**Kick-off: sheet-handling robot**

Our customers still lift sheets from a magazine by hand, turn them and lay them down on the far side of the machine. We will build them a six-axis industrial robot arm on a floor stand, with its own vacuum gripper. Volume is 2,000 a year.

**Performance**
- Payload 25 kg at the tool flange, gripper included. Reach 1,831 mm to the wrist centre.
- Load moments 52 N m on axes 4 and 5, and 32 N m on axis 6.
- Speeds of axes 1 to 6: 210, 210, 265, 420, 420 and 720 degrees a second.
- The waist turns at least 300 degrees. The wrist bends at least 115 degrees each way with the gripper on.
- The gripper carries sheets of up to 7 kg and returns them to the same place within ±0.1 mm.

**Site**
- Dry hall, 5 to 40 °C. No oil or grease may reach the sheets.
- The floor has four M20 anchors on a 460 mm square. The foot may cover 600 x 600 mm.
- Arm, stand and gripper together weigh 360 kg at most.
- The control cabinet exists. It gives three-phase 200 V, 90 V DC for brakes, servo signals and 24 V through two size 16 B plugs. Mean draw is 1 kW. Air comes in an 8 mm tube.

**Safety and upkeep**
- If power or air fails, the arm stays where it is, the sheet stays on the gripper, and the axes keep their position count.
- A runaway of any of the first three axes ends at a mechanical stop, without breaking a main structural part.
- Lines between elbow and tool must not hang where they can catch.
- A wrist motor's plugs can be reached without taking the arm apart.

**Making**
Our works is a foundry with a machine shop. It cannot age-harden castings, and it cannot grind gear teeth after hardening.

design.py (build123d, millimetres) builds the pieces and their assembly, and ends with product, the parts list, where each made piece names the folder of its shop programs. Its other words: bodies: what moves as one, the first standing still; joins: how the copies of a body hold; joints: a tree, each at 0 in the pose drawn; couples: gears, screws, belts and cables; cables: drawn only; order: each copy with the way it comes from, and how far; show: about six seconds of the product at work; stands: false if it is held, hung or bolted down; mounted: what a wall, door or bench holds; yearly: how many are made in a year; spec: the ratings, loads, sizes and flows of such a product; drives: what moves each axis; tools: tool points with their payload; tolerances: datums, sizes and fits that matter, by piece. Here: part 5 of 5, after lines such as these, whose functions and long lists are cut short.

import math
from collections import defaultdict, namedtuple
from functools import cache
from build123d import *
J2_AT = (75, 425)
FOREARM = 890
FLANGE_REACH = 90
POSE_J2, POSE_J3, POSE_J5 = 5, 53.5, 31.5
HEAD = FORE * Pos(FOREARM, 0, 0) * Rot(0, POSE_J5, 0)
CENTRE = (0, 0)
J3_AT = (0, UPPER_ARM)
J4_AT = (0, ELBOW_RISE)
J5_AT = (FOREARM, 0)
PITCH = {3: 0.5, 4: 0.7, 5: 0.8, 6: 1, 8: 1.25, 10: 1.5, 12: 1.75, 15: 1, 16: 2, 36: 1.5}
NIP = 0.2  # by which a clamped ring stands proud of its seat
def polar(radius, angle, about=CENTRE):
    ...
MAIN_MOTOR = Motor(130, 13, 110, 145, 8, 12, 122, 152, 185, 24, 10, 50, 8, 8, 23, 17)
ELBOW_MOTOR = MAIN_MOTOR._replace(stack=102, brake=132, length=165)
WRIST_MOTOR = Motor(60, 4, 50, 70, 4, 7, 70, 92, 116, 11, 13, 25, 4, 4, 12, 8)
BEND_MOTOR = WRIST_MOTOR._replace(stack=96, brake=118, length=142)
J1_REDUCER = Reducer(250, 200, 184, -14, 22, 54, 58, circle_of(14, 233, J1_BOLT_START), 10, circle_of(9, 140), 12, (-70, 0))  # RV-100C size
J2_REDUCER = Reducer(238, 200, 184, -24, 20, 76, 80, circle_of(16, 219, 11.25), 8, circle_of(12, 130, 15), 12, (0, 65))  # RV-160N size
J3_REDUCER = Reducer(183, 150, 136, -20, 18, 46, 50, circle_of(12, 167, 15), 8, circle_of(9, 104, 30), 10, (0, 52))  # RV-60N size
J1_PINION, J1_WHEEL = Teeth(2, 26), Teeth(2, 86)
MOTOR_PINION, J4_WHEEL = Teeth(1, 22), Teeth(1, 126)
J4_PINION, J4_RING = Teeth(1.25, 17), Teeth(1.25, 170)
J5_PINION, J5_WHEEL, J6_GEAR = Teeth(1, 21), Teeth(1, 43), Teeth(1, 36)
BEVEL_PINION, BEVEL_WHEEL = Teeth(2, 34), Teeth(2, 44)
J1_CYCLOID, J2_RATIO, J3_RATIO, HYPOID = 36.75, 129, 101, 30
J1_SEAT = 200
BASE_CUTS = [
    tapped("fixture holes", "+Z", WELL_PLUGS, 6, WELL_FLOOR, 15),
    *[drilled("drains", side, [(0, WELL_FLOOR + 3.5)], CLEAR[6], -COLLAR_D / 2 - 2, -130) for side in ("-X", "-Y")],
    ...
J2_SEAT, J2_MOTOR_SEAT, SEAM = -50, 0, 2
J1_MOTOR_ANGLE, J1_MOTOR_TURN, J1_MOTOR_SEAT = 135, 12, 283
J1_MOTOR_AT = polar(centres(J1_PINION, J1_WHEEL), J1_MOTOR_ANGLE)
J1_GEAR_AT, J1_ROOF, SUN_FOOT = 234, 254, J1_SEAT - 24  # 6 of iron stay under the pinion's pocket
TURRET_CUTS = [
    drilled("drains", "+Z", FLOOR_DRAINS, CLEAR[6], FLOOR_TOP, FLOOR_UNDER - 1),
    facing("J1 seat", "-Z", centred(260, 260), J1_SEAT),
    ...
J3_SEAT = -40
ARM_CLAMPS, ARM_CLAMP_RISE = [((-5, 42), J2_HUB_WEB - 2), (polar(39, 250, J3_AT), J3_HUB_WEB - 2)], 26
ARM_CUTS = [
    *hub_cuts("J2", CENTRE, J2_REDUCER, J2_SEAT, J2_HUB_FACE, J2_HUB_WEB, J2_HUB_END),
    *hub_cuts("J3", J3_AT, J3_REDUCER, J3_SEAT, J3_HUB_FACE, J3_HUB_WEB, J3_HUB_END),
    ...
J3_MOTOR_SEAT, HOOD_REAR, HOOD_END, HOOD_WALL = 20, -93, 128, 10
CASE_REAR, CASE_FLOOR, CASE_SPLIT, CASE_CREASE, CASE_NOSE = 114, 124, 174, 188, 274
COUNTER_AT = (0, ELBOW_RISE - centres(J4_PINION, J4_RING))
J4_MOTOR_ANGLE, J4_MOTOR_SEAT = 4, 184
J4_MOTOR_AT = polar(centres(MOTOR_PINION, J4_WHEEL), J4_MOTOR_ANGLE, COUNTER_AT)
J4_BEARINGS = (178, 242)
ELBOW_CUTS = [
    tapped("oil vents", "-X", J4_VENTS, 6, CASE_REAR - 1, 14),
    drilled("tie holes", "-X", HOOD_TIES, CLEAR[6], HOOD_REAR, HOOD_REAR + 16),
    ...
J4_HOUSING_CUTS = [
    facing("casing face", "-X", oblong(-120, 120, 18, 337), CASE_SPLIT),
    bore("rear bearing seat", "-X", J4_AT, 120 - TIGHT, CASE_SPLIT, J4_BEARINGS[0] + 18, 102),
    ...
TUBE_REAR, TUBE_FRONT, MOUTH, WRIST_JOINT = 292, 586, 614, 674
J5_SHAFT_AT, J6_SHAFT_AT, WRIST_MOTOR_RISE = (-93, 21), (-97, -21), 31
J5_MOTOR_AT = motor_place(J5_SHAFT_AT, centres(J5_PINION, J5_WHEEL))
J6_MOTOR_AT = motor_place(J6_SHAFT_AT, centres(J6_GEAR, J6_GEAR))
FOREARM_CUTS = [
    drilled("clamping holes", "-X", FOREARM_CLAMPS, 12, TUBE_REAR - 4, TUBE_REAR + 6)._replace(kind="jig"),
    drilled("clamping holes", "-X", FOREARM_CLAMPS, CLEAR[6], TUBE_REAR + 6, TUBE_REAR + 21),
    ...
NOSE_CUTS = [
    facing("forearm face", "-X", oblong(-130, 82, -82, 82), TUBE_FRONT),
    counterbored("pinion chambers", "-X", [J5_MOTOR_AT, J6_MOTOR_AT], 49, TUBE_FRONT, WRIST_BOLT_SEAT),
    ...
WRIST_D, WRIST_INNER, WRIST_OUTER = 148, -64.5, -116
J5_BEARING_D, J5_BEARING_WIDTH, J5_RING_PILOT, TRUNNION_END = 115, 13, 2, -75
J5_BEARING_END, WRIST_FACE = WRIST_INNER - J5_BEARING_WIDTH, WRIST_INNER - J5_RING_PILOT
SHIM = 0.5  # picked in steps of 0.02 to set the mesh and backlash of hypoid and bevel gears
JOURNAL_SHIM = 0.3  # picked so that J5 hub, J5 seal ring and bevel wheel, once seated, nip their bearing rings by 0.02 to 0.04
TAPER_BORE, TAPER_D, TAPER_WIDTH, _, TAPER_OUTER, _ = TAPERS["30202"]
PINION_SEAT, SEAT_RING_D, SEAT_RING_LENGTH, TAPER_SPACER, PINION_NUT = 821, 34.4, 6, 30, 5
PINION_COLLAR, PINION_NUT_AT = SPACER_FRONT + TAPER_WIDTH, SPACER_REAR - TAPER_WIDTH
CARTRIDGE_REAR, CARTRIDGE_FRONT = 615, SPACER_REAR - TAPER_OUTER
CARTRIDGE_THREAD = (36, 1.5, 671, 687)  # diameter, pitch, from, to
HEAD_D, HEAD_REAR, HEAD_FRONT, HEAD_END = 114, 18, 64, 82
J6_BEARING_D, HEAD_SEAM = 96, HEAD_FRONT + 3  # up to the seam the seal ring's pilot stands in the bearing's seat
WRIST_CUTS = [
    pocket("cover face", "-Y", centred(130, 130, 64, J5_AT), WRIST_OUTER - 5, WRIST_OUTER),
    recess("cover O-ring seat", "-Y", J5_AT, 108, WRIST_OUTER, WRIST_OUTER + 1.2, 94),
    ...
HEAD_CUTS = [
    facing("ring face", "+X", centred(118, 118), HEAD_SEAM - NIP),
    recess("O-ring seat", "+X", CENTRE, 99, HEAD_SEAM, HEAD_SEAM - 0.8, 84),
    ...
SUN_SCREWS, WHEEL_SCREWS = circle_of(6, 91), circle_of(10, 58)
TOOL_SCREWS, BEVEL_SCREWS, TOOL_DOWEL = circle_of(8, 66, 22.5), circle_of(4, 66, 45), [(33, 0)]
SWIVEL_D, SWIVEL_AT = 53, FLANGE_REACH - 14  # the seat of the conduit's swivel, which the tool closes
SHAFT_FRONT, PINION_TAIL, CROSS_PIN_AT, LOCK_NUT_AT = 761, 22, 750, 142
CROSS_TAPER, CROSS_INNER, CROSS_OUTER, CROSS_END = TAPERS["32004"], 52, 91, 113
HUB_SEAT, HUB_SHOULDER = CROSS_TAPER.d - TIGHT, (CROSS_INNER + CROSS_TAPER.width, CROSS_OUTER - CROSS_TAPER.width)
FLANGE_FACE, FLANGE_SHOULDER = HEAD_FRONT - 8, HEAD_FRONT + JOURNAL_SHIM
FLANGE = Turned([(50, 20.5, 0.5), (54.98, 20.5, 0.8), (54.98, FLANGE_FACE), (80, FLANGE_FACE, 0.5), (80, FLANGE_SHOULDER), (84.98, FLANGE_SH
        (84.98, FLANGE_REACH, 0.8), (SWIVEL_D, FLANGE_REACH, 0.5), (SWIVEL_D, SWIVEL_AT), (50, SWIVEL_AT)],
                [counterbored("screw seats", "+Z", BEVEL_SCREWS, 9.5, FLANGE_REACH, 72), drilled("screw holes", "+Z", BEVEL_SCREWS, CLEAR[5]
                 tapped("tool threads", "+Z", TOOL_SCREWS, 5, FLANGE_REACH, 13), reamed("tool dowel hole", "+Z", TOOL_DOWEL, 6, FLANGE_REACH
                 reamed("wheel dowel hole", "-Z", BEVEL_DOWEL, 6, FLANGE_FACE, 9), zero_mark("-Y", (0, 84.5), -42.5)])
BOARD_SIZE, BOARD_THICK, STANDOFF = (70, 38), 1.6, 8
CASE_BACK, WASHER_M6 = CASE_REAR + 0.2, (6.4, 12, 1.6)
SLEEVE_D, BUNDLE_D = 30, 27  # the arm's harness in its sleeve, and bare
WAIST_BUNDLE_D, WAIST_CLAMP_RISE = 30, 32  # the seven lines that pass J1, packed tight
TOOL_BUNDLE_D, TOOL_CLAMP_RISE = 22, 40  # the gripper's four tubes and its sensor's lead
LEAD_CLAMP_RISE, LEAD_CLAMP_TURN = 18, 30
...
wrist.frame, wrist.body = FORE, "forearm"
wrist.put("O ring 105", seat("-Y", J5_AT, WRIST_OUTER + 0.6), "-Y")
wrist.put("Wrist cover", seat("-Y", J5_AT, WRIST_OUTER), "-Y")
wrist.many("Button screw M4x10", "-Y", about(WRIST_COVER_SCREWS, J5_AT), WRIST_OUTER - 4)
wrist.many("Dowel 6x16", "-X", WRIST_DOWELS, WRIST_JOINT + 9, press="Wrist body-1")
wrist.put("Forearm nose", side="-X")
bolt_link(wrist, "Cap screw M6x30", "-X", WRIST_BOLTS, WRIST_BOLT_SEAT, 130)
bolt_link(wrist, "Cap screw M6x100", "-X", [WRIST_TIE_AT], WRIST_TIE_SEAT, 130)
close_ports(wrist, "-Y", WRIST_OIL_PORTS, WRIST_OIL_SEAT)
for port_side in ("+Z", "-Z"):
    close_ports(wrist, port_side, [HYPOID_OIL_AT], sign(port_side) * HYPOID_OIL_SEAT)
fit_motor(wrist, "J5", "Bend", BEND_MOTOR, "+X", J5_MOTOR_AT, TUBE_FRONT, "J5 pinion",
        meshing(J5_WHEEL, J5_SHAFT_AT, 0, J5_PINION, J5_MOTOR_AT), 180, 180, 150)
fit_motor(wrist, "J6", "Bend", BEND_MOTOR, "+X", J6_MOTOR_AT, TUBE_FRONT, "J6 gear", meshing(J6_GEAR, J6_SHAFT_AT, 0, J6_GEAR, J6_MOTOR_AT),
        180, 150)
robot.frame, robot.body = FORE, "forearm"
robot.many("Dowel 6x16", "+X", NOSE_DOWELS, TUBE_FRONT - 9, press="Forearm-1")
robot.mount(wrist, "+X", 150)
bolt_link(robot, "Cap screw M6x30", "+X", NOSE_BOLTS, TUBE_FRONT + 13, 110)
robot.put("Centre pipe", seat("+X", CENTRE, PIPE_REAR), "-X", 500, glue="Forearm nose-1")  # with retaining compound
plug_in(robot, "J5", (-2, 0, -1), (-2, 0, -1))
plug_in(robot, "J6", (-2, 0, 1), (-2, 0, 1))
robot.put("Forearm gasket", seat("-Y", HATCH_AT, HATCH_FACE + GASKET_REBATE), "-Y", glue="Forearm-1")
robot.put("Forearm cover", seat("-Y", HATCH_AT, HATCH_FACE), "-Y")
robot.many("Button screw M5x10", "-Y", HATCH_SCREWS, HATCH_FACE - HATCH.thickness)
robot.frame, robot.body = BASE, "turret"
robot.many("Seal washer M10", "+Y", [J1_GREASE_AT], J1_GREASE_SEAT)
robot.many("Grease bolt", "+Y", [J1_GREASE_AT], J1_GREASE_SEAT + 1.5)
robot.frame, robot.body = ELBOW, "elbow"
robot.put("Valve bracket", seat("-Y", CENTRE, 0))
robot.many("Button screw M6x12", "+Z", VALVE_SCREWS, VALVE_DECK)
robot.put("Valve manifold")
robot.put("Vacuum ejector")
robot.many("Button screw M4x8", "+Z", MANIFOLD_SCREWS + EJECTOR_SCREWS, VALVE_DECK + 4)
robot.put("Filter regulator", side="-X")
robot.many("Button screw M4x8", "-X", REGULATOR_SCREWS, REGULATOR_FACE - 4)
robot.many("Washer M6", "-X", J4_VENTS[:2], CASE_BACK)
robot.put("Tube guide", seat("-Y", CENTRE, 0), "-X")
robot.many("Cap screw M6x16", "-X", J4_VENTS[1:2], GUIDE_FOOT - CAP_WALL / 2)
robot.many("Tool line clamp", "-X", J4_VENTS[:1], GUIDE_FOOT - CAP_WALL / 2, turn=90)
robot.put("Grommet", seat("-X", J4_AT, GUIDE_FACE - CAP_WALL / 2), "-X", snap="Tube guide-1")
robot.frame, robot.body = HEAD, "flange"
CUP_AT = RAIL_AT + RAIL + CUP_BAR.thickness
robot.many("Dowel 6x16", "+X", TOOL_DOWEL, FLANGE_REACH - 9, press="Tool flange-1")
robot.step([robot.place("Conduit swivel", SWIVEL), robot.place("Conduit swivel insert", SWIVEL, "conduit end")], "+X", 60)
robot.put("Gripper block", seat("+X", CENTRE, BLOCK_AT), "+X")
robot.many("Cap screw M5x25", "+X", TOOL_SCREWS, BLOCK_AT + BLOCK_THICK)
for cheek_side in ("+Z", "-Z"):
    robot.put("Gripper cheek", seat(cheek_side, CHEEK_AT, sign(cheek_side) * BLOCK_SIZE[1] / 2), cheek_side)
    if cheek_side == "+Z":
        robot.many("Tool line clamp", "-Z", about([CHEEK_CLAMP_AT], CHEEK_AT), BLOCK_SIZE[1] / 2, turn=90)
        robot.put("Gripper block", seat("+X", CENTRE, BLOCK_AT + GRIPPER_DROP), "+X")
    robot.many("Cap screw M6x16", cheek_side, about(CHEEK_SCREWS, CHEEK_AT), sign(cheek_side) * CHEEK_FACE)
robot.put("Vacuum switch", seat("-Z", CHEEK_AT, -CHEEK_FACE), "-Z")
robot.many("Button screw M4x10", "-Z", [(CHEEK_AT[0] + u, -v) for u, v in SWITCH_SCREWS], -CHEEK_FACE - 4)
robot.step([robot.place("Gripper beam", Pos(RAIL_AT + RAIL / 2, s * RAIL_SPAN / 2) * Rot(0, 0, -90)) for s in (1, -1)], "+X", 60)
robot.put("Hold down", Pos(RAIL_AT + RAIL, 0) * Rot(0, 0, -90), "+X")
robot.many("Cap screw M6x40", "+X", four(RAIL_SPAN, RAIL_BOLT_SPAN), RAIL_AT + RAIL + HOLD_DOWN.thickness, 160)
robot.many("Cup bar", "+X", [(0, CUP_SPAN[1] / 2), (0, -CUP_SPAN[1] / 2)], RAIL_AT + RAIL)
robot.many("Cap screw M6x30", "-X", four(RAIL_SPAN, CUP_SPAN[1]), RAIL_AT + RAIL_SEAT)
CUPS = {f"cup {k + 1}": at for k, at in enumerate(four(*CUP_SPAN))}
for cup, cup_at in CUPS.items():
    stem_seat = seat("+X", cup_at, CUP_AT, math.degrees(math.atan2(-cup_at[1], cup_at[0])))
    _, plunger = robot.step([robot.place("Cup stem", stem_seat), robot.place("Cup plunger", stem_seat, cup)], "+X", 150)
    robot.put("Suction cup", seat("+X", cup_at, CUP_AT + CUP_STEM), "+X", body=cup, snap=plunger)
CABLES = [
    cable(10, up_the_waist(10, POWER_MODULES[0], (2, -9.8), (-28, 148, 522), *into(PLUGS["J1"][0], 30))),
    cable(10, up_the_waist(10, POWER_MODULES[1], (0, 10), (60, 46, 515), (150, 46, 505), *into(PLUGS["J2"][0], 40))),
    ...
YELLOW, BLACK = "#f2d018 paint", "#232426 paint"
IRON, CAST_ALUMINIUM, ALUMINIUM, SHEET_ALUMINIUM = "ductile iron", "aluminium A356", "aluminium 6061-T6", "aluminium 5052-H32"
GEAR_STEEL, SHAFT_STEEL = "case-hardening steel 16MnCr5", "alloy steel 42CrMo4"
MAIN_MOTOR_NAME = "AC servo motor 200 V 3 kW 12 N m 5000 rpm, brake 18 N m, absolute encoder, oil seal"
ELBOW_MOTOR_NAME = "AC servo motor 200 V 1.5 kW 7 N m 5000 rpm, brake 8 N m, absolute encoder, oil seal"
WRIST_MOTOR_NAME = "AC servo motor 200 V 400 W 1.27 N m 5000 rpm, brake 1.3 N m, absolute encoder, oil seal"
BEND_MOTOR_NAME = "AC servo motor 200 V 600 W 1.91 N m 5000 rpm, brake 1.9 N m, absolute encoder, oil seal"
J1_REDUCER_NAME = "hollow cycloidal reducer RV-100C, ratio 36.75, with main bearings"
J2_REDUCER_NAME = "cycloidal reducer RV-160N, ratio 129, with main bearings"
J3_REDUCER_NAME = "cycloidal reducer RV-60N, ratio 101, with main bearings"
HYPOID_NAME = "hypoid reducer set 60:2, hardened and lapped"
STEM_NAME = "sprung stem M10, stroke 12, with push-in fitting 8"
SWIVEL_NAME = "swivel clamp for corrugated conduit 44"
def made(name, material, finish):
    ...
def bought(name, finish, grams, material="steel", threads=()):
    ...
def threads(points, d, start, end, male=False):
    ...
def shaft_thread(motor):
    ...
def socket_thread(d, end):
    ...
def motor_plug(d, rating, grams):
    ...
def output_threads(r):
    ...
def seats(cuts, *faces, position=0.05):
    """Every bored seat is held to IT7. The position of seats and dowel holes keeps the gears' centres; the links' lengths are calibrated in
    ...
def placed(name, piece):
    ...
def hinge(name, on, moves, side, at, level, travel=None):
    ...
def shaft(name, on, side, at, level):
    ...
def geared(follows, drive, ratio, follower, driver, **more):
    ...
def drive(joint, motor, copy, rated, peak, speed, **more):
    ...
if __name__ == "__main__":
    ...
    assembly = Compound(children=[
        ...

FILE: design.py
        *placed("Oil sight glass", make_hex_fitting(16, 8, 21, 6)),  # Oil sight glass
        *placed("Air inlet", make_hex_fitting(12, 20, 17, 14, 6)),  # Air inlet
        *placed("Inlet nut", make_hex_fitting(12, 0, 18, 10.8, 12)),  # Inlet nut
        *placed("Power socket", make_socket()),  # Power socket
        *placed("Signal socket", make_socket()),  # Signal socket
        *placed("Contact module", make_contact_module()),  # Contact module
        *placed("Backup battery case", make_battery_case()),  # Backup battery case
        *placed("Harness breakout", make_harness_breakout()),  # Harness breakout
        *placed("Valve manifold", make_valve_manifold()),  # Valve manifold
        *placed("Vacuum ejector", make_vacuum_ejector()),  # Vacuum ejector
        *placed("Filter regulator", make_filter_regulator()),  # Filter regulator
        *placed("Vacuum switch", make_vacuum_switch()),  # Vacuum switch
        *placed("Cup stem", make_cup_stem()),  # Cup stem
        *placed("Cup plunger", make_cup_plunger()),  # Cup plunger
        *placed("Suction cup", make_suction_cup()),  # Suction cup
        *placed("Shim 20", make_ring(20.1, 28, SHIM)),  # Shim 20

        *placed("Shim 32", make_ring(32, TAPER_D - 0.1, SHIM)),  # Shim 32
        *placed("Shim 80", make_ring(80.1, 85, JOURNAL_SHIM)),  # Shim 80
        *placed("Shim 90", make_ring(90.1, 95, JOURNAL_SHIM)),  # Shim 90
        *placed("Shim 105", make_ring(105, J5_BEARING_D - 0.1, JOURNAL_SHIM)),  # Shim 105
        *placed("Spacer ring", make_ring(15.1, 19, 4)),  # Spacer ring
        *placed("Preload ring", make_ring(20.1, 25, HUB_SHOULDER[1] - HUB_SHOULDER[0])),  # Preload ring
        *placed("Wear sleeve", make_ring(94.5, 95, 6.5)),  # Wear sleeve
        *placed("Seal washer M6", make_ring(6.7, 11, 1)),  # Seal washer M6
        *placed("Seal washer M5", make_ring(5.7, 9, 1)),  # Seal washer M5
        *placed("Seal washer M10", make_ring(10.7, 16, 1.5)),  # Seal washer M10
        *placed("Earth lug", make_ring(4.3, 8, 2)),  # Earth lug
        *placed("Harness bush", make_harness_bush()),  # Harness bush
        *placed("Pipe bush", make_pipe_bush()),  # Pipe bush
        *placed("Waist harness clamp", make_harness_clamp(WAIST_BUNDLE_D, WAIST_CLAMP_RISE)),  # Waist harness clamp
        *placed("Arm harness clamp", make_harness_clamp(BUNDLE_D, ARM_CLAMP_RISE)),  # Arm harness clamp
        *placed("Lead clamp", make_harness_clamp(14, LEAD_CLAMP_RISE)),  # Lead clamp
        *placed("Tool line clamp", make_harness_clamp(TOOL_BUNDLE_D, TOOL_CLAMP_RISE, 13)),  # Tool line clamp
        *placed("Conduit swivel", make_swivel_housing()),  # Conduit swivel
        *placed("Conduit swivel insert", make_swivel_insert()),  # Conduit swivel insert
        *placed("Standoff", make_ring(3, 4.2, STANDOFF)),  # Standoff
        *placed("Washer M6", make_ring(*WASHER_M6)),  # Washer M6
        *placed("Washer M16", make_ring(17, 30, 3)),  # Washer M16
        *placed("Dowel 6x16", make_dowel(6, 16)),  # Dowel 6x16
        *placed("Cross pin", make_dowel(3, 16)),  # Cross pin
        *placed("Set screw M6x6", make_set_screw(6, 0.6)),  # Set screw M6x6
        *placed("Port bolt", make_screw("Cap", 6, 8)),  # Port bolt
        *placed("Grease bolt", make_screw("Cap", 10, 12)),  # Grease bolt
        *placed("Earth screw", make_screw("Button", 4, 6)),  # Earth screw
        *placed("End screw M4 with thread lock", make_screw("Button", 4, 8)),  # End screw M4 with thread lock
        *placed("End screw M8 with thread lock", make_screw("Button", 8, 16)),  # End screw M8 with thread lock
        *placed("Button screw M3x8", make_screw("Button", 3, 8)),  # Button screw M3x8
        *placed("Button screw M4x8", make_screw("Button", 4, 8)),  # Button screw M4x8
        *placed("Button screw M4x10", make_screw("Button", 4, 10)),  # Button screw M4x10
        *placed("Button screw M5x10", make_screw("Button", 5, 10)),  # Button screw M5x10
        *placed("Bright button screw M5x10", make_screw("Button", 5, 10)),  # Bright button screw M5x10
        *placed("Button screw M5x12", make_screw("Button", 5, 12)),  # Button screw M5x12
        *placed("Button screw M6x12", make_screw("Button", 6, 12)),  # Button screw M6x12
        *placed("Cap screw M4x16", make_screw("Cap", 4, 16)),  # Cap screw M4x16
        *placed("Cap screw M4x25", make_screw("Cap", 4, 25)),  # Cap screw M4x25
        *placed("Cap screw M5x12", make_screw("Cap", 5, 12)),  # Cap screw M5x12
        *placed("Cap screw M5x16", make_screw("Cap", 5, 16)),  # Cap screw M5x16
        *placed("Cap screw M5x25", make_screw("Cap", 5, 25)),  # Cap screw M5x25
        *placed("Cap screw M6x16", make_screw("Cap", 6, 16)),  # Cap screw M6x16
        *placed("Cap screw M6x20", make_screw("Cap", 6, 20)),  # Cap screw M6x20
        *placed("Cap screw M6x25", make_screw("Cap", 6, 25)),  # Cap screw M6x25
        *placed("Cap screw M6x30", make_screw("Cap", 6, 30)),  # Cap screw M6x30
        *placed("Cap screw M6x40", make_screw("Cap", 6, 40)),  # Cap screw M6x40
        *placed("Cap screw M6x100", make_screw("Cap", 6, 100)),  # Cap screw M6x100
        *placed("Cap screw M8x22", make_screw("Cap", 8, 22)),  # Cap screw M8x22
        *placed("Cap screw M8x25", make_screw("Cap", 8, 25)),  # Cap screw M8x25
        *placed("Cap screw M8x30", make_screw("Cap", 8, 30)),  # Cap screw M8x30
        *placed("Cap screw M8x60", make_screw("Cap", 8, 60)),  # Cap screw M8x60
        *placed("Cap screw M10x35", make_screw("Cap", 10, 35)),  # Cap screw M10x35
        *placed("Cap screw M12x35", make_screw("Cap", 12, 35)),  # Cap screw M12x35
        *placed("Cap screw M16x40", make_screw("Cap", 16, 40)),  # Cap screw M16x40
        *placed("Countersunk screw M4x16", make_screw("Countersunk", 4, 16)),  # Countersunk screw M4x16
        *placed("Countersunk screw M5x25", make_screw("Countersunk", 5, 25)),  # Countersunk screw M5x25
    ])

product = {
    "name": "Six-axis industrial robot arm, 25 kg, on a stand, with vacuum gripper",
    "yearly": 2000,
    # The hypoid and bevel sets come from a gear cutter, lapped in pairs, to these sizes.
    "pieces": {
        "Base": made("Base", IRON, BLACK),
        "Connector box": made("Connector box", CAST_ALUMINIUM, BLACK),
        "Turret": made("Turret", IRON, YELLOW),
        "Shoulder cover": made("Shoulder cover", "ABS", "#f2d018 plastic"),
        "Upper arm": made("Upper arm", IRON, YELLOW),
        "Arm cable cover": made("Arm cable cover", "ABS", "#f2d018 plastic"),
        "Elbow casing": made("Elbow casing", CAST_ALUMINIUM, YELLOW),
        "J4 housing": made("J4 housing", CAST_ALUMINIUM, YELLOW),
        "Elbow cover": made("Elbow cover", "ABS", "#232426 plastic"),
        "Forearm": made("Forearm", CAST_ALUMINIUM, YELLOW),
        "Forearm nose": made("Forearm nose", CAST_ALUMINIUM, YELLOW),
        "Forearm cover": made("Forearm cover", SHEET_ALUMINIUM, YELLOW),
        "Wrist body": made("Wrist body", CAST_ALUMINIUM, BLACK) | {"threads": [
            {"male": False, "d": 36, "pitch": PITCH[36], "from": [WRIST_JOINT, *at], "to": [CARTRIDGE_THREAD[3] + 3, *at]} for at in (J5_SHAFT_AT, J6_SHAFT_AT)]},
        "Tilting housing": made("Tilting housing", CAST_ALUMINIUM, BLACK),
        "Cable tube": made("Cable tube", "steel C45", "steel"),
        "J1 centre gear": made("J1 centre gear", GEAR_STEEL, "steel"),
        "J1 pinion": made("J1 pinion", GEAR_STEEL, "steel"),
        "Motor pinion": made("Motor pinion", GEAR_STEEL, "steel"),
        "J4 first gear": made("J4 first gear", GEAR_STEEL, "steel"),
        "J4 countershaft": made("J4 countershaft", GEAR_STEEL, "steel"),
        "J4 ring gear": made("J4 ring gear", GEAR_STEEL, "steel"),
        "J4 scissor gear": made("J4 scissor gear", GEAR_STEEL, "steel"),
        "Scissor bush": made("Scissor bush", "steel C45", "steel"),
        "Scissor spring": made("Scissor spring", "spring steel", "steel"),
        "J5 pinion": made("J5 pinion", GEAR_STEEL, "steel"),
        "J5 gear": made("J5 gear", GEAR_STEEL, "steel"),
        "J6 gear": made("J6 gear", GEAR_STEEL, "steel"),
        "J4 spindle": made("J4 spindle", SHAFT_STEEL, "blackened steel"),
        "Spindle spacer": made("Spindle spacer", "structural steel S355", "steel"),
        "Centre pipe": made("Centre pipe", "aluminium 6063-T6", "aluminium"),
        "Wrist shaft": made("Wrist shaft", SHAFT_STEEL, "steel"),
        "Pinion cartridge": made("Pinion cartridge", "aluminium 7075-T6", "aluminium") | {"threads": threads([CENTRE], 36, *CARTRIDGE_THREAD[2:], True)},
        "Bearing spacer": made("Bearing spacer", "structural steel S355", "steel"),
        "J5 seal ring": made("J5 seal ring", ALUMINIUM, BLACK),
        "J5 hub": made("J5 hub", "steel C45", "steel"),
        "J5 wheel shim": made("J5 wheel shim", "spring steel", "steel"),
        "Wheel carrier": made("Wheel carrier", "steel C45", "steel"),
        "Wrist cover": made("Wrist cover", ALUMINIUM, BLACK),
        "J6 seal ring": made("J6 seal ring", ALUMINIUM, BLACK),
        "Tool flange": made("Tool flange", SHAFT_STEEL, "blackened steel"),
        "Wear ring": made("Wear ring", "PTFE", "#232426 plastic"),
        "Turret guard": made("Turret guard", "steel DC01", "#303234 paint"),
        "Port cover": made("Port cover", "steel DC01", BLACK),
        "Connector plate": made("Connector plate", "mild steel S235", BLACK),
        "Battery board": made("Battery board", "FR4", "green plastic"),
        "Stand top": made("Stand top", "mild steel S235", BLACK),
        "Stand foot": made("Stand foot", "mild steel S235", BLACK),
        "Stand leg": made("Stand leg", "mild steel S235", BLACK),
        "Valve bracket": made("Valve bracket", "mild steel S235", "zinc steel"),
        "Gripper block": made("Gripper block", ALUMINIUM, "aluminium"),
        "Gripper cheek": made("Gripper cheek", ALUMINIUM, "aluminium"),
        "Gripper beam": made("Gripper beam", "aluminium 6063-T6", "aluminium"),
        "Cup bar": made("Cup bar", ALUMINIUM, "aluminium"),
        "Hold down": made("Hold down", SHEET_ALUMINIUM, "aluminium"),
        "Pinion seat ring": made("Pinion seat ring", "steel C45", "steel"),
        "Stop pin": made("Stop pin", SHAFT_STEEL, "blackened steel"),
        "Connector gasket": made("Connector gasket", "foam", "black rubber"),
        "Forearm gasket": made("Forearm gasket", "foam", "black rubber"),
        "Tube guide": made("Tube guide", SHEET_ALUMINIUM, BLACK),
        "Main motor stator": bought(MAIN_MOTOR_NAME, BLACK, 6400, threads=socket_thread(MAIN_MOTOR.power, power_socket(MAIN_MOTOR))),
        "Main motor rotor": bought(MAIN_MOTOR_NAME, "steel", 3000, threads=shaft_thread(MAIN_MOTOR)),
        "Main motor brake": bought(MAIN_MOTOR_NAME, BLACK, 1700),
        "Main motor encoder": bought(MAIN_MOTOR_NAME, "#c8323c plastic", 400, "PBT-GF30", socket_thread(MAIN_MOTOR.signal, encoder_socket(MAIN_MOTOR))),
        "Elbow motor stator": bought(ELBOW_MOTOR_NAME, BLACK, 4300, threads=socket_thread(ELBOW_MOTOR.power, power_socket(ELBOW_MOTOR))),
        "Elbow motor rotor": bought(ELBOW_MOTOR_NAME, "steel", 2200, threads=shaft_thread(ELBOW_MOTOR)),
        "Elbow motor brake": bought(ELBOW_MOTOR_NAME, BLACK, 1500),
        "Elbow motor encoder": bought(ELBOW_MOTOR_NAME, "#c8323c plastic", 400, "PBT-GF30", socket_thread(ELBOW_MOTOR.signal, encoder_socket(ELBOW_MOTOR))),
        "Wrist motor stator": bought(WRIST_MOTOR_NAME, BLACK, 900, threads=socket_thread(WRIST_MOTOR.power, power_socket(WRIST_MOTOR))),
        "Wrist motor rotor": bought(WRIST_MOTOR_NAME, "steel", 350, threads=shaft_thread(WRIST_MOTOR)),
        "Wrist motor brake": bought(WRIST_MOTOR_NAME, BLACK, 350),
        "Wrist motor encoder": bought(WRIST_MOTOR_NAME, "#c8323c plastic", 100, "PBT-GF30", socket_thread(WRIST_MOTOR.signal, encoder_socket(WRIST_MOTOR))),
        "Bend motor stator": bought(BEND_MOTOR_NAME, BLACK, 1250, threads=socket_thread(BEND_MOTOR.power, power_socket(BEND_MOTOR))),
        "Bend motor rotor": bought(BEND_MOTOR_NAME, "steel", 480, threads=shaft_thread(BEND_MOTOR)),
        "Bend motor brake": bought(BEND_MOTOR_NAME, BLACK, 370),
        "Bend motor encoder": bought(BEND_MOTOR_NAME, "#c8323c plastic", 100, "PBT-GF30", socket_thread(BEND_MOTOR.signal, encoder_socket(BEND_MOTOR))),
        "Motor plug M23": motor_plug(23, "motor and brake, 630 V 30 A continuous", 110),
        "Motor plug M17": motor_plug(17, "encoder, 60 V 3.6 A", 45),
        "Motor plug M12": motor_plug(12, "motor and brake, 630 V 12 A", 20),
        "Motor plug M8": motor_plug(8, "encoder, 30 V 1.5 A", 8),
        "J1 reducer case": bought(J1_REDUCER_NAME, "blackened steel", 7500),
        "J1 reducer carrier": bought(J1_REDUCER_NAME, "steel", 11000, threads=output_threads(J1_REDUCER)),
        "J2 reducer case": bought(J2_REDUCER_NAME, "blackened steel", 5700),
        "J2 reducer carrier": bought(J2_REDUCER_NAME, "steel", 16400, threads=output_threads(J2_REDUCER)),
        "J3 reducer case": bought(J3_REDUCER_NAME, "blackened steel", 3200),
        "J3 reducer carrier": bought(J3_REDUCER_NAME, "steel", 5300, threads=output_threads(J3_REDUCER)),
        "J1 sun gear": bought(J1_REDUCER_NAME, "steel", 1300, threads=threads(SUN_SCREWS, 5, 0, -10)),
        "J2 input gear": bought(J2_REDUCER_NAME, "steel", 400),
        "J3 input gear": bought(J3_REDUCER_NAME, "steel", 400),
        "J5 hypoid wheel": bought("J5 " + HYPOID_NAME, "steel", 200),
        "J5 hypoid pinion": bought("J5 " + HYPOID_NAME, "steel", 165, threads=threads([CENTRE], TAPER_BORE, SHAFT_FRONT, PINION_NUT_AT + 1, True)),
        "J6 hypoid wheel": bought("J6 " + HYPOID_NAME, "steel", 310),
        "J6 hypoid pinion": bought("J6 " + HYPOID_NAME, "steel", 165, threads=threads([CENTRE], TAPER_BORE, SHAFT_FRONT, PINION_NUT_AT + 1, True)),
        "Bevel wheel": bought("bevel gear m2 z44, hardened, lapped with its pinion", "steel", 600, threads=threads(BEVEL_SCREWS, 5, 56, 45)),
        "Bevel pinion": bought("bevel pinion shaft m2 z34, hardened, lapped with its gear", "steel", 380, threads=threads([CENTRE], 8, CROSS_END - 0.3, CROSS_END - 17.3)),
        "Bearing 6201 inner ring": {"bought": "BEARING 6201"},
        "Bearing 6201 outer ring": {"bought": "BEARING 6201"},
        "Bearing 6902 inner ring": {"bought": "BEARING 6902"},
        "Bearing 6902 outer ring": {"bought": "BEARING 6902"},
        "Bearing 30202 inner ring": bought("taper-roller bearing 30202, 15 x 35 x 11.75", "steel", 33),
        "Bearing 30202 outer ring": bought("taper-roller bearing 30202, 15 x 35 x 11.75", "steel", 20),
        "Bearing 32004 inner ring": bought("taper-roller bearing 32004 X, 20 x 42 x 15", "steel", 62),
        "Bearing 32004 outer ring": bought("taper-roller bearing 32004 X, 20 x 42 x 15", "steel", 36),
        "Bearing 6814 inner ring": bought("ball bearing 6814, 70 x 90 x 10", "steel", 67),
        "Bearing 6814 outer ring": bought("ball bearing 6814, 70 x 90 x 10", "steel", 67),
        "Bearing 7917 inner ring": bought("angular-contact ball bearing 7917, 85 x 120 x 18", "steel", 270),
        "Bearing 7917 outer ring": bought("angular-contact ball bearing 7917, 85 x 120 x 18", "steel", 270),
        "Bearing SX011818 inner ring": bought("crossed-roller bearing SX011818, 90 x 115 x 13", "steel", 200),
        "Bearing SX011818 outer ring": bought("crossed-roller bearing SX011818, 90 x 115 x 13", "steel", 200),
        "Bearing RA8008 inner ring": bought("crossed-roller bearing RA8008, 80 x 96 x 8", "steel", 55),
        "Bearing RA8008 outer ring": bought("crossed-roller bearing RA8008, 80 x 96 x 8", "steel", 55),
        "Lip seal 200": bought("shaft lip seal 200 x 220 x 10", "black rubber", 110, "rubber NBR"),
        "Lip seal 150": bought("shaft lip seal 150 x 170 x 10", "black rubber", 80, "rubber NBR"),
        "Lip seal 95": bought("shaft lip seal 95 x 120 x 12", "black rubber", 70, "rubber NBR"),
        "Lip seal 95 thin": bought("shaft lip seal 95 x 105 x 5", "black rubber", 12, "rubber NBR"),
        "Lip seal 85": bought("shaft lip seal 85 x 95 x 5", "black rubber", 10, "rubber NBR"),
        "Lip seal 80": bought("shaft lip seal 80 x 100 x 8", "black rubber", 35, "rubber NBR"),
        "Lip seal 60": bought("shaft lip seal 60 x 72 x 8", "black rubber", 18, "rubber NBR"),
        "Lip seal 55": bought("shaft lip seal 55 x 63 x 5", "black rubber", 6, "rubber NBR"),
        "O ring 195": {"bought": "ORING 195x3"},
        "O ring 145": {"bought": "ORING 145x3"},
        "O ring 112": {"bought": "ORING 112x2.5"},
        "O ring 116": {"bought": "ORING 116x1.5"},
        "O ring 105": {"bought": "ORING 105x1.5"},
        "O ring 97": {"bought": "ORING 97x1"},
        "O ring 52": {"bought": "ORING 52x1.5"},
        "Pinion nut": bought("slotted lock nut KM2, M15x1, with thread lock", "blackened steel", 10, threads=threads([CENTRE], TAPER_BORE, 0, PINION_NUT)),
        "Lock nut": bought("slotted lock nut KM17, M85x2, with thread lock", "blackened steel", 450,
            threads=[{"male": False, "d": 85, "pitch": 2, "from": [0, 0, 0], "to": [0, 0, 16]}]),
        "Key 4x8": bought("parallel key DIN 6885 A 4 x 4 x 8", "steel", 1),
        "Key 5x10": bought("parallel key DIN 6885 A 5 x 5 x 10", "steel", 2),
        "Key 8x22": bought("parallel key DIN 6885 A 8 x 7 x 22", "steel", 9),
        "End washer M4": bought("wide washer for M4", "zinc steel", 1),
        "End washer M8": bought("wide washer for M8", "zinc steel", 8),
        "Lifting eye": bought("eye bolt DIN 580 M10", "zinc steel", 110, threads=threads([CENTRE], 10, 0, -17, True)),
        "Stop buffer": bought("urethane buffer sleeve 20 x 30 x 22, 95 Shore A", "#33231f plastic", 10, "TPU"),
        "Ring buffer": bought("urethane stop buffer 50 x 31 on a steel core", "#3a3632 plastic", 130),
        "Core plug": bought("rubber blanking plug 44", "black rubber", 8, "rubber NBR"),
        "Grommet": bought("split cable grommet 40 / 30", "black rubber", 9, "rubber NBR"),
        "Oil sight glass": bought("oil sight glass M16 with its gasket", "clear", 6, "PC", threads([CENTRE], 16, 0, -8, True)),
        "Air inlet": bought("bulkhead push-in fitting 8, M12", "brass", 25, "brass", threads([CENTRE], 12, 0, -20, True)),
        "Inlet nut": {"bought": "ISO4032 M12"},
        "Power socket": bought("modular heavy-duty panel socket 16 B with its gasket, keyed, 32 poles and earth, 500 V 40 A", "grey paint", 160, "aluminium"),
        "Signal socket": bought("modular heavy-duty panel socket 16 B with its gasket, keyed, 50 poles, 50 V 5 A", "grey paint", 160, "aluminium"),
        "Contact module": bought("clip-in connector module with crimp contacts, for a modular heavy-duty socket", "light grey plastic", 15, "PC"),
        "Backup battery case": bought("panel case with gasket and cap for four C cells, encoder backup 6 V", "black plastic", 340, "ABS"),
        "Harness breakout": bought("potted harness breakout with flange and sleeve grip 30", "black plastic", 120, "PBT-GF30"),
        "Valve manifold": bought("manifold of four latching 3/2 vacuum valves, double solenoid 24 V 1 W, with terminal", "light grey plastic", 520, "aluminium"),
        "Vacuum ejector": bought("vacuum ejector with normally open supply valve 24 V, non-return valve and silencer, -85 kPa", "#dcdcd8 plastic", 210, "PBT-GF30"),
        "Filter regulator": bought("air filter regulator G1/4, 10 bar", "white plastic", 380, "aluminium"),
        "Vacuum switch": bought("vacuum sensor 24 V, four channels", "white plastic", 80, "PBT-GF30"),
        "Cup stem": bought(STEM_NAME, "steel", 70, threads=threads([CENTRE], 10, 0, -10, True)),
        "Cup plunger": bought(STEM_NAME, "steel", 40),
        "Suction cup": bought("bellows suction cup 50", "#b9bcbc plastic", 12, "silicone"),
        "Shim 20": bought("shim washer DIN 988 20 x 28", "steel", 1),
        "Shim 32": bought("precision shim ring 32 x 35", "steel", 0.6),
        "Shim 80": bought("precision shim ring 80 x 85", "steel", 1.5),
        "Shim 90": bought("precision shim ring 90 x 95", "steel", 2),
        "Shim 105": bought("precision shim ring 105 x 115", "steel", 4),
        "Spacer ring": bought("spacer ring 15 x 19 x 4", "steel", 3),
        "Preload ring": bought("ground spacer ring 20 x 25 x 9, picked for the preload", "steel", 12),
        "Wear sleeve": bought("hardened seal wear sleeve 94.5 x 95 x 6.5", "steel", 4),
        "Seal washer M6": bought("bonded seal washer M6, 6.7 x 11 x 1", "zinc steel", 0.5),
        "Seal washer M5": bought("bonded seal washer M5, 5.7 x 9 x 1", "zinc steel", 0.3),
        "Seal washer M10": bought("bonded seal washer M10, 10.7 x 16 x 1.5", "zinc steel", 1),
        "Earth lug": bought("ring terminal M4 with toothed washer", "brass", 0.6, "brass"),
        "Harness bush": bought("split strain-relief grommet 40 / 30", "black rubber", 11, "rubber NBR"),
        "Pipe bush": bought("split annular pipe seal 53 / 76 with four cable holes", "black rubber", 30, "rubber NBR"),
        "Waist harness clamp": bought("rubber-lined cable clamp 30 on a stud M6", "zinc steel", 34, threads=threads([CENTRE], 6, 0, -8, True)),
        "Arm harness clamp": bought("rubber-lined cable clamp 27 on a stud M6", "zinc steel", 30, threads=threads([CENTRE], 6, 0, -8, True)),
        "Lead clamp": bought("rubber-lined cable clamp 14 on a stud M6", "zinc steel", 18, threads=threads([CENTRE], 6, 0, -8, True)),
        "Tool line clamp": bought("rubber-lined cable clamp 22 on a stud M6", "zinc steel", 32, threads=threads([CENTRE], 6, 0, -13, True)),
        "Conduit swivel": bought(SWIVEL_NAME, "black plastic", 6, "PA6"),
        "Conduit swivel insert": bought(SWIVEL_NAME, "black plastic", 6, "PA6"),
        "Standoff": {"bought": "STANDOFF M3x8"},
        "Washer M6": {"bought": "ISO7089 M6", "finish": "blackened steel"},
        "Washer M16": {"bought": "ISO7089 M16", "finish": "blackened steel"},
        "Dowel 6x16": {"bought": "ISO2338 6x16"},
        "Cross pin": {"bought": "ISO2338 3x16"},
        "Set screw M6x6": {"bought": "ISO4026 M6x6"},
        "Port bolt": {"bought": "ISO4762 M6x8", "finish": "blackened steel"},
        "Grease bolt": {"bought": "ISO4762 M10x12", "finish": "blackened steel"},
        "Earth screw": {"bought": "ISO7380 M4x6"},
        "End screw M4 with thread lock": {"bought": "ISO7380 M4x8"},
        "End screw M8 with thread lock": {"bought": "ISO7380 M8x16"},
        "Button screw M3x8": {"bought": "ISO7380 M3x8", "finish": "zinc steel"},
        "Button screw M4x8": {"bought": "ISO7380 M4x8", "finish": "blackened steel"},
        "Button screw M4x10": {"bought": "ISO7380 M4x10", "finish": "blackened steel"},
        "Button screw M5x10": {"bought": "ISO7380 M5x10", "finish": "blackened steel"},
        "Bright button screw M5x10": {"bought": "ISO7380 M5x10", "finish": "zinc steel"},
        "Button screw M5x12": {"bought": "ISO7380 M5x12", "finish": "blackened steel"},
        "Button screw M6x12": {"bought": "ISO7380 M6x12", "finish": "blackened steel"},
        "Cap screw M4x16": {"bought": "ISO4762 M4x16", "finish": "blackened steel"},
        "Cap screw M4x25": {"bought": "ISO4762 M4x25", "finish": "blackened steel"},
        "Cap screw M5x12": {"bought": "ISO4762 M5x12", "finish": "blackened steel"},
        "Cap screw M5x16": {"bought": "ISO4762 M5x16", "finish": "blackened steel"},
        "Cap screw M5x25": {"bought": "ISO4762 M5x25", "finish": "blackened steel"},
        "Cap screw M6x16": {"bought": "ISO4762 M6x16", "finish": "blackened steel"},
        "Cap screw M6x20": {"bought": "ISO4762 M6x20", "finish": "blackened steel"},
        "Cap screw M6x25": {"bought": "ISO4762 M6x25", "finish": "blackened steel"},
        "Cap screw M6x30": {"bought": "ISO4762 M6x30", "finish": "blackened steel"},
        "Cap screw M6x40": {"bought": "ISO4762 M6x40", "finish": "blackened steel"},
        "Cap screw M6x100": {"bought": "ISO4762 M6x100", "finish": "blackened steel"},
        "Cap screw M8x22": {"bought": "ISO4762 M8x22", "finish": "blackened steel"},
        "Cap screw M8x25": {"bought": "ISO4762 M8x25", "finish": "blackened steel"},
        "Cap screw M8x30": {"bought": "ISO4762 M8x30", "finish": "blackened steel"},
        "Cap screw M8x60": {"bought": "ISO4762 M8x60", "finish": "blackened steel"},
        "Cap screw M10x35": {"bought": "ISO4762 M10x35", "finish": "blackened steel"},
        "Cap screw M12x35": {"bought": "ISO4762 M12x35", "finish": "blackened steel"},
        "Cap screw M16x40": {"bought": "ISO4762 M16x40", "finish": "blackened steel"},
        "Countersunk screw M4x16": {"bought": "ISO10642 M4x16", "finish": "blackened steel"},
        "Countersunk screw M5x25": {"bought": "ISO10642 M5x25", "finish": "blackened steel"},
    },

    "bodies": dict(BODIES),
    "joins": JOINS,
    # The controller bars the poses in which arm or tool would meet base, J1 stop, connector box or stand, and with this gripper J5 beyond 128.
    "joints": [
        hinge("J1", "base", "turret", "+Z", CENTRE, J1_SEAT, [-170, 170]),
        hinge("J2", "turret", "upper arm", "+Y", J2_AT, J2_SEAT, [-100 - POSE_J2, 160 - POSE_J2]),
        hinge("J3", "upper arm", "elbow", "+Y", J3_AT, J3_SEAT, [-168.4 - POSE_J3, 80 - POSE_J3]),
        hinge("J4", "elbow", "forearm", "+X", J4_AT, J4_BEARINGS[1], [-200, 200]),
        hinge("J5", "forearm", "wrist", "+Y", J5_AT, 0, [-140 - POSE_J5, 140 - POSE_J5]),
        hinge("J6", "wrist", "flange", "+X", CENTRE, HEAD_FRONT, [-270, 270]),
        shaft("J1 centre gear", "turret", "+Z", CENTRE, J1_GEAR_AT),
        shaft("J1 rotor", "turret", "+Z", J1_MOTOR_AT, J1_MOTOR_SEAT),
        shaft("J2 rotor", "turret", "+Y", J2_AT, J2_MOTOR_SEAT),
        shaft("J3 rotor", "elbow", "+Y", CENTRE, J3_MOTOR_SEAT),
        shaft("J4 countershaft", "elbow", "+X", COUNTER_AT, CASE_SPLIT),
        shaft("J4 rotor", "elbow", "+X", J4_MOTOR_AT, J4_MOTOR_SEAT),
        shaft("J5 shaft", "forearm", "+X", J5_SHAFT_AT, CARTRIDGE_FRONT),
        shaft("J5 rotor", "forearm", "+X", J5_MOTOR_AT, TUBE_FRONT),
        shaft("J6 cross shaft", "wrist", "+Y", CENTRE, WRIST_INNER),
        shaft("J6 shaft", "forearm", "+X", J6_SHAFT_AT, CARTRIDGE_FRONT),
        shaft("J6 rotor", "forearm", "+X", J6_MOTOR_AT, TUBE_FRONT),
        shaft("conduit end", "flange", "+X", CENTRE, SWIVEL_AT),
        *[hinge(cup, "flange", cup, "+X", at, CUP_AT + 50, [-STEM_STROKE, 0]) | {"type": "slide"} for cup, at in CUPS.items()],
    ],
    "couples": [
        geared("J1 centre gear", "J1", -J1_CYCLOID, "J1 sun gear-1", "J1 reducer carrier-1", unit=True),
        geared("J1 rotor", "J1 centre gear", -J1_WHEEL.count / J1_PINION.count, "J1 pinion-1", "J1 centre gear-1"),
        geared("J2 rotor", "J2", J2_RATIO, "J2 input gear-1", "J2 reducer carrier-1", unit=True),
        geared("J3 rotor", "J3", -J3_RATIO, "J3 input gear-1", "J3 reducer carrier-1", unit=True),
        geared("J4 countershaft", "J4", -J4_RING.count / J4_PINION.count, "J4 countershaft-1", "J4 ring gear-1"),
        geared("J4 rotor", "J4 countershaft", -J4_WHEEL.count / MOTOR_PINION.count, "Motor pinion-1", "J4 first gear-1"),
        geared("J5 shaft", "J5", HYPOID, "J5 hypoid pinion-1", "J5 hypoid wheel-1", unit=True),
        geared("J5 rotor", "J5 shaft", -J5_WHEEL.count / J5_PINION.count, "J5 pinion-1", "J5 gear-1"),
        geared("J6 cross shaft", "J6", BEVEL_WHEEL.count / BEVEL_PINION.count, "Bevel pinion-1", "Bevel wheel-1"),
        # J5 turns this wheel too, which the controller makes up for; only the share of J6 is coupled here
        geared("J6 shaft", "J6 cross shaft", -HYPOID, "J6 hypoid pinion-1", "J6 hypoid wheel-1", unit=True),
        geared("J6 rotor", "J6 shaft", -1, "J6 gear-2", "J6 gear-1"),
    ],
    # J2's peak is that of an emergency stop, for which the J1 reducer's bearings take 4900 N m; programmed moves keep within their 2450.
    # The controller stops J5's peak at 165, for which the wrist's bearings are chosen.
    "drives": [
        drive("J1", "Main", 1, 980, 2450, 210),
        drive("J2", "Main", 2, 1390, 3200, 210),
        drive("J3", "Elbow", 1, 600, 1500, 265),
        drive("J4", "Wrist", 1, 68, 190, 420),
        drive("J5", "Bend", 1, 77, 165, 420),
        drive("J6", "Bend", 2, 36, 105, 720, **{"with": "J5"}),
    ],
    # The payload includes the gripper, and may load J4 and J5 with 52 N m and J6 with 32: this gripper's cups, 462 from J5, may carry 8 kg.
    "tools": [{"on": "Tool flange-1", "at": point(HEAD, FLANGE_REACH, 0, 0), "payload_kg": 25}],
    # Rails, all from the cabinet, which is left out:
    #   motor power: three-phase 200 V from its six-axis amplifier, at the power socket; 18 A continuous and 40 A peak for J1 and J2, peak 20 A for J3, 9 A for each of J4 to J6
    #   brakes: 90 V DC, 1.5 A in all, from its brake output, in the motors' power cables
    #   encoders: 5 V, 1.8 A in all, with their serial pairs, at the signal socket; backup 6 V, under 1 mA, from the cells over the battery board
    #   valves, ejector and vacuum sensor: 24 V, 0.5 A, from its robot outputs and inputs, in the signal trunk
    #   earth: from the power socket to the connector plate and the base, and as a core of each power cable to the motor and its link
    # J1 and J2 each have a power cable (10) and an encoder cable (6). The power trunk (15, 24 cores) and the signal trunk (11) are parted at the breakout into
    # the leads of J3 (8, 5), of J4, J5 and J6 (6, 5) and of the valves (6); each ends in a keyed plug at its own motor, encoder or terminal.
    # The stop buttons of cabinet and pendant cut motor power and brakes on two channels.
    "cables": CABLES,
    "order": GROUPS + robot.steps,
    "show": [
        {"move": {"J2": 6, "J3": 2, "J5": -8}, "seconds": 0.6},
        {"move": {"J2": -8, "J3": -22, "J5": 30}, "seconds": 0.9},
        {"move": {"J1": 80, "J2": 5, "J3": -60, "J4": 90, "J5": -75, "J6": 135}, "seconds": 1.4},
        {"move": {"J1": 170, "J2": 35, "J3": -40, "J4": 0, "J5": 5, "J6": 270}, "seconds": 1.5},
        {"move": {"J1": 0, "J2": -8, "J3": -22, "J5": 30, "J6": 0}, "seconds": 1.6},
        {"move": {"J2": 0, "J3": 0, "J5": 0}, "seconds": 0.6},
    ],
    "tolerances": {"Base": seats(BASE_CUTS), "Turret": seats(TURRET_CUTS, position=0.06), "Upper arm": seats(ARM_CUTS, position=0.12),
                   "Elbow casing": seats(ELBOW_CUTS), "J4 housing": seats(J4_HOUSING_CUTS),
                   "Forearm": seats(FOREARM_CUTS), "Forearm nose": seats(NOSE_CUTS),
                   "Tool flange": seats(FLANGE.cuts, (33, 0, FLANGE_FACE), (41.5, 0, FLANGE_SHOULDER)),
                   "Wrist body": seats(WRIST_CUTS, (FOREARM + 69, WRIST_FACE, 0), (FOREARM + 55, J5_BEARING_END - JOURNAL_SHIM, 0)),
                   "Tilting housing": seats(HEAD_CUTS, (HEAD_SEAM - NIP, *polar(54, 22.5)), (HEAD_FRONT - 8, 47, 0))},
    "stands": False,
    "mounted": ["Stand foot-1"],  # on four M20 floor anchors, which belong to the site
    # 250 kg for the arm; stand, valves and gripper are estimated at 75 kg.
    "spec": {"grams": 325000, "volts": 200, "watts": 1000,
             "flows": [{"of": "air", "bar": 0.6, "in": point(stem, 0, 0, CUP_STEM + 4), "out": point(stem, 18, 0, 42), "bore": 2}
                 for stem in PLACES["Cup stem"]]},
}
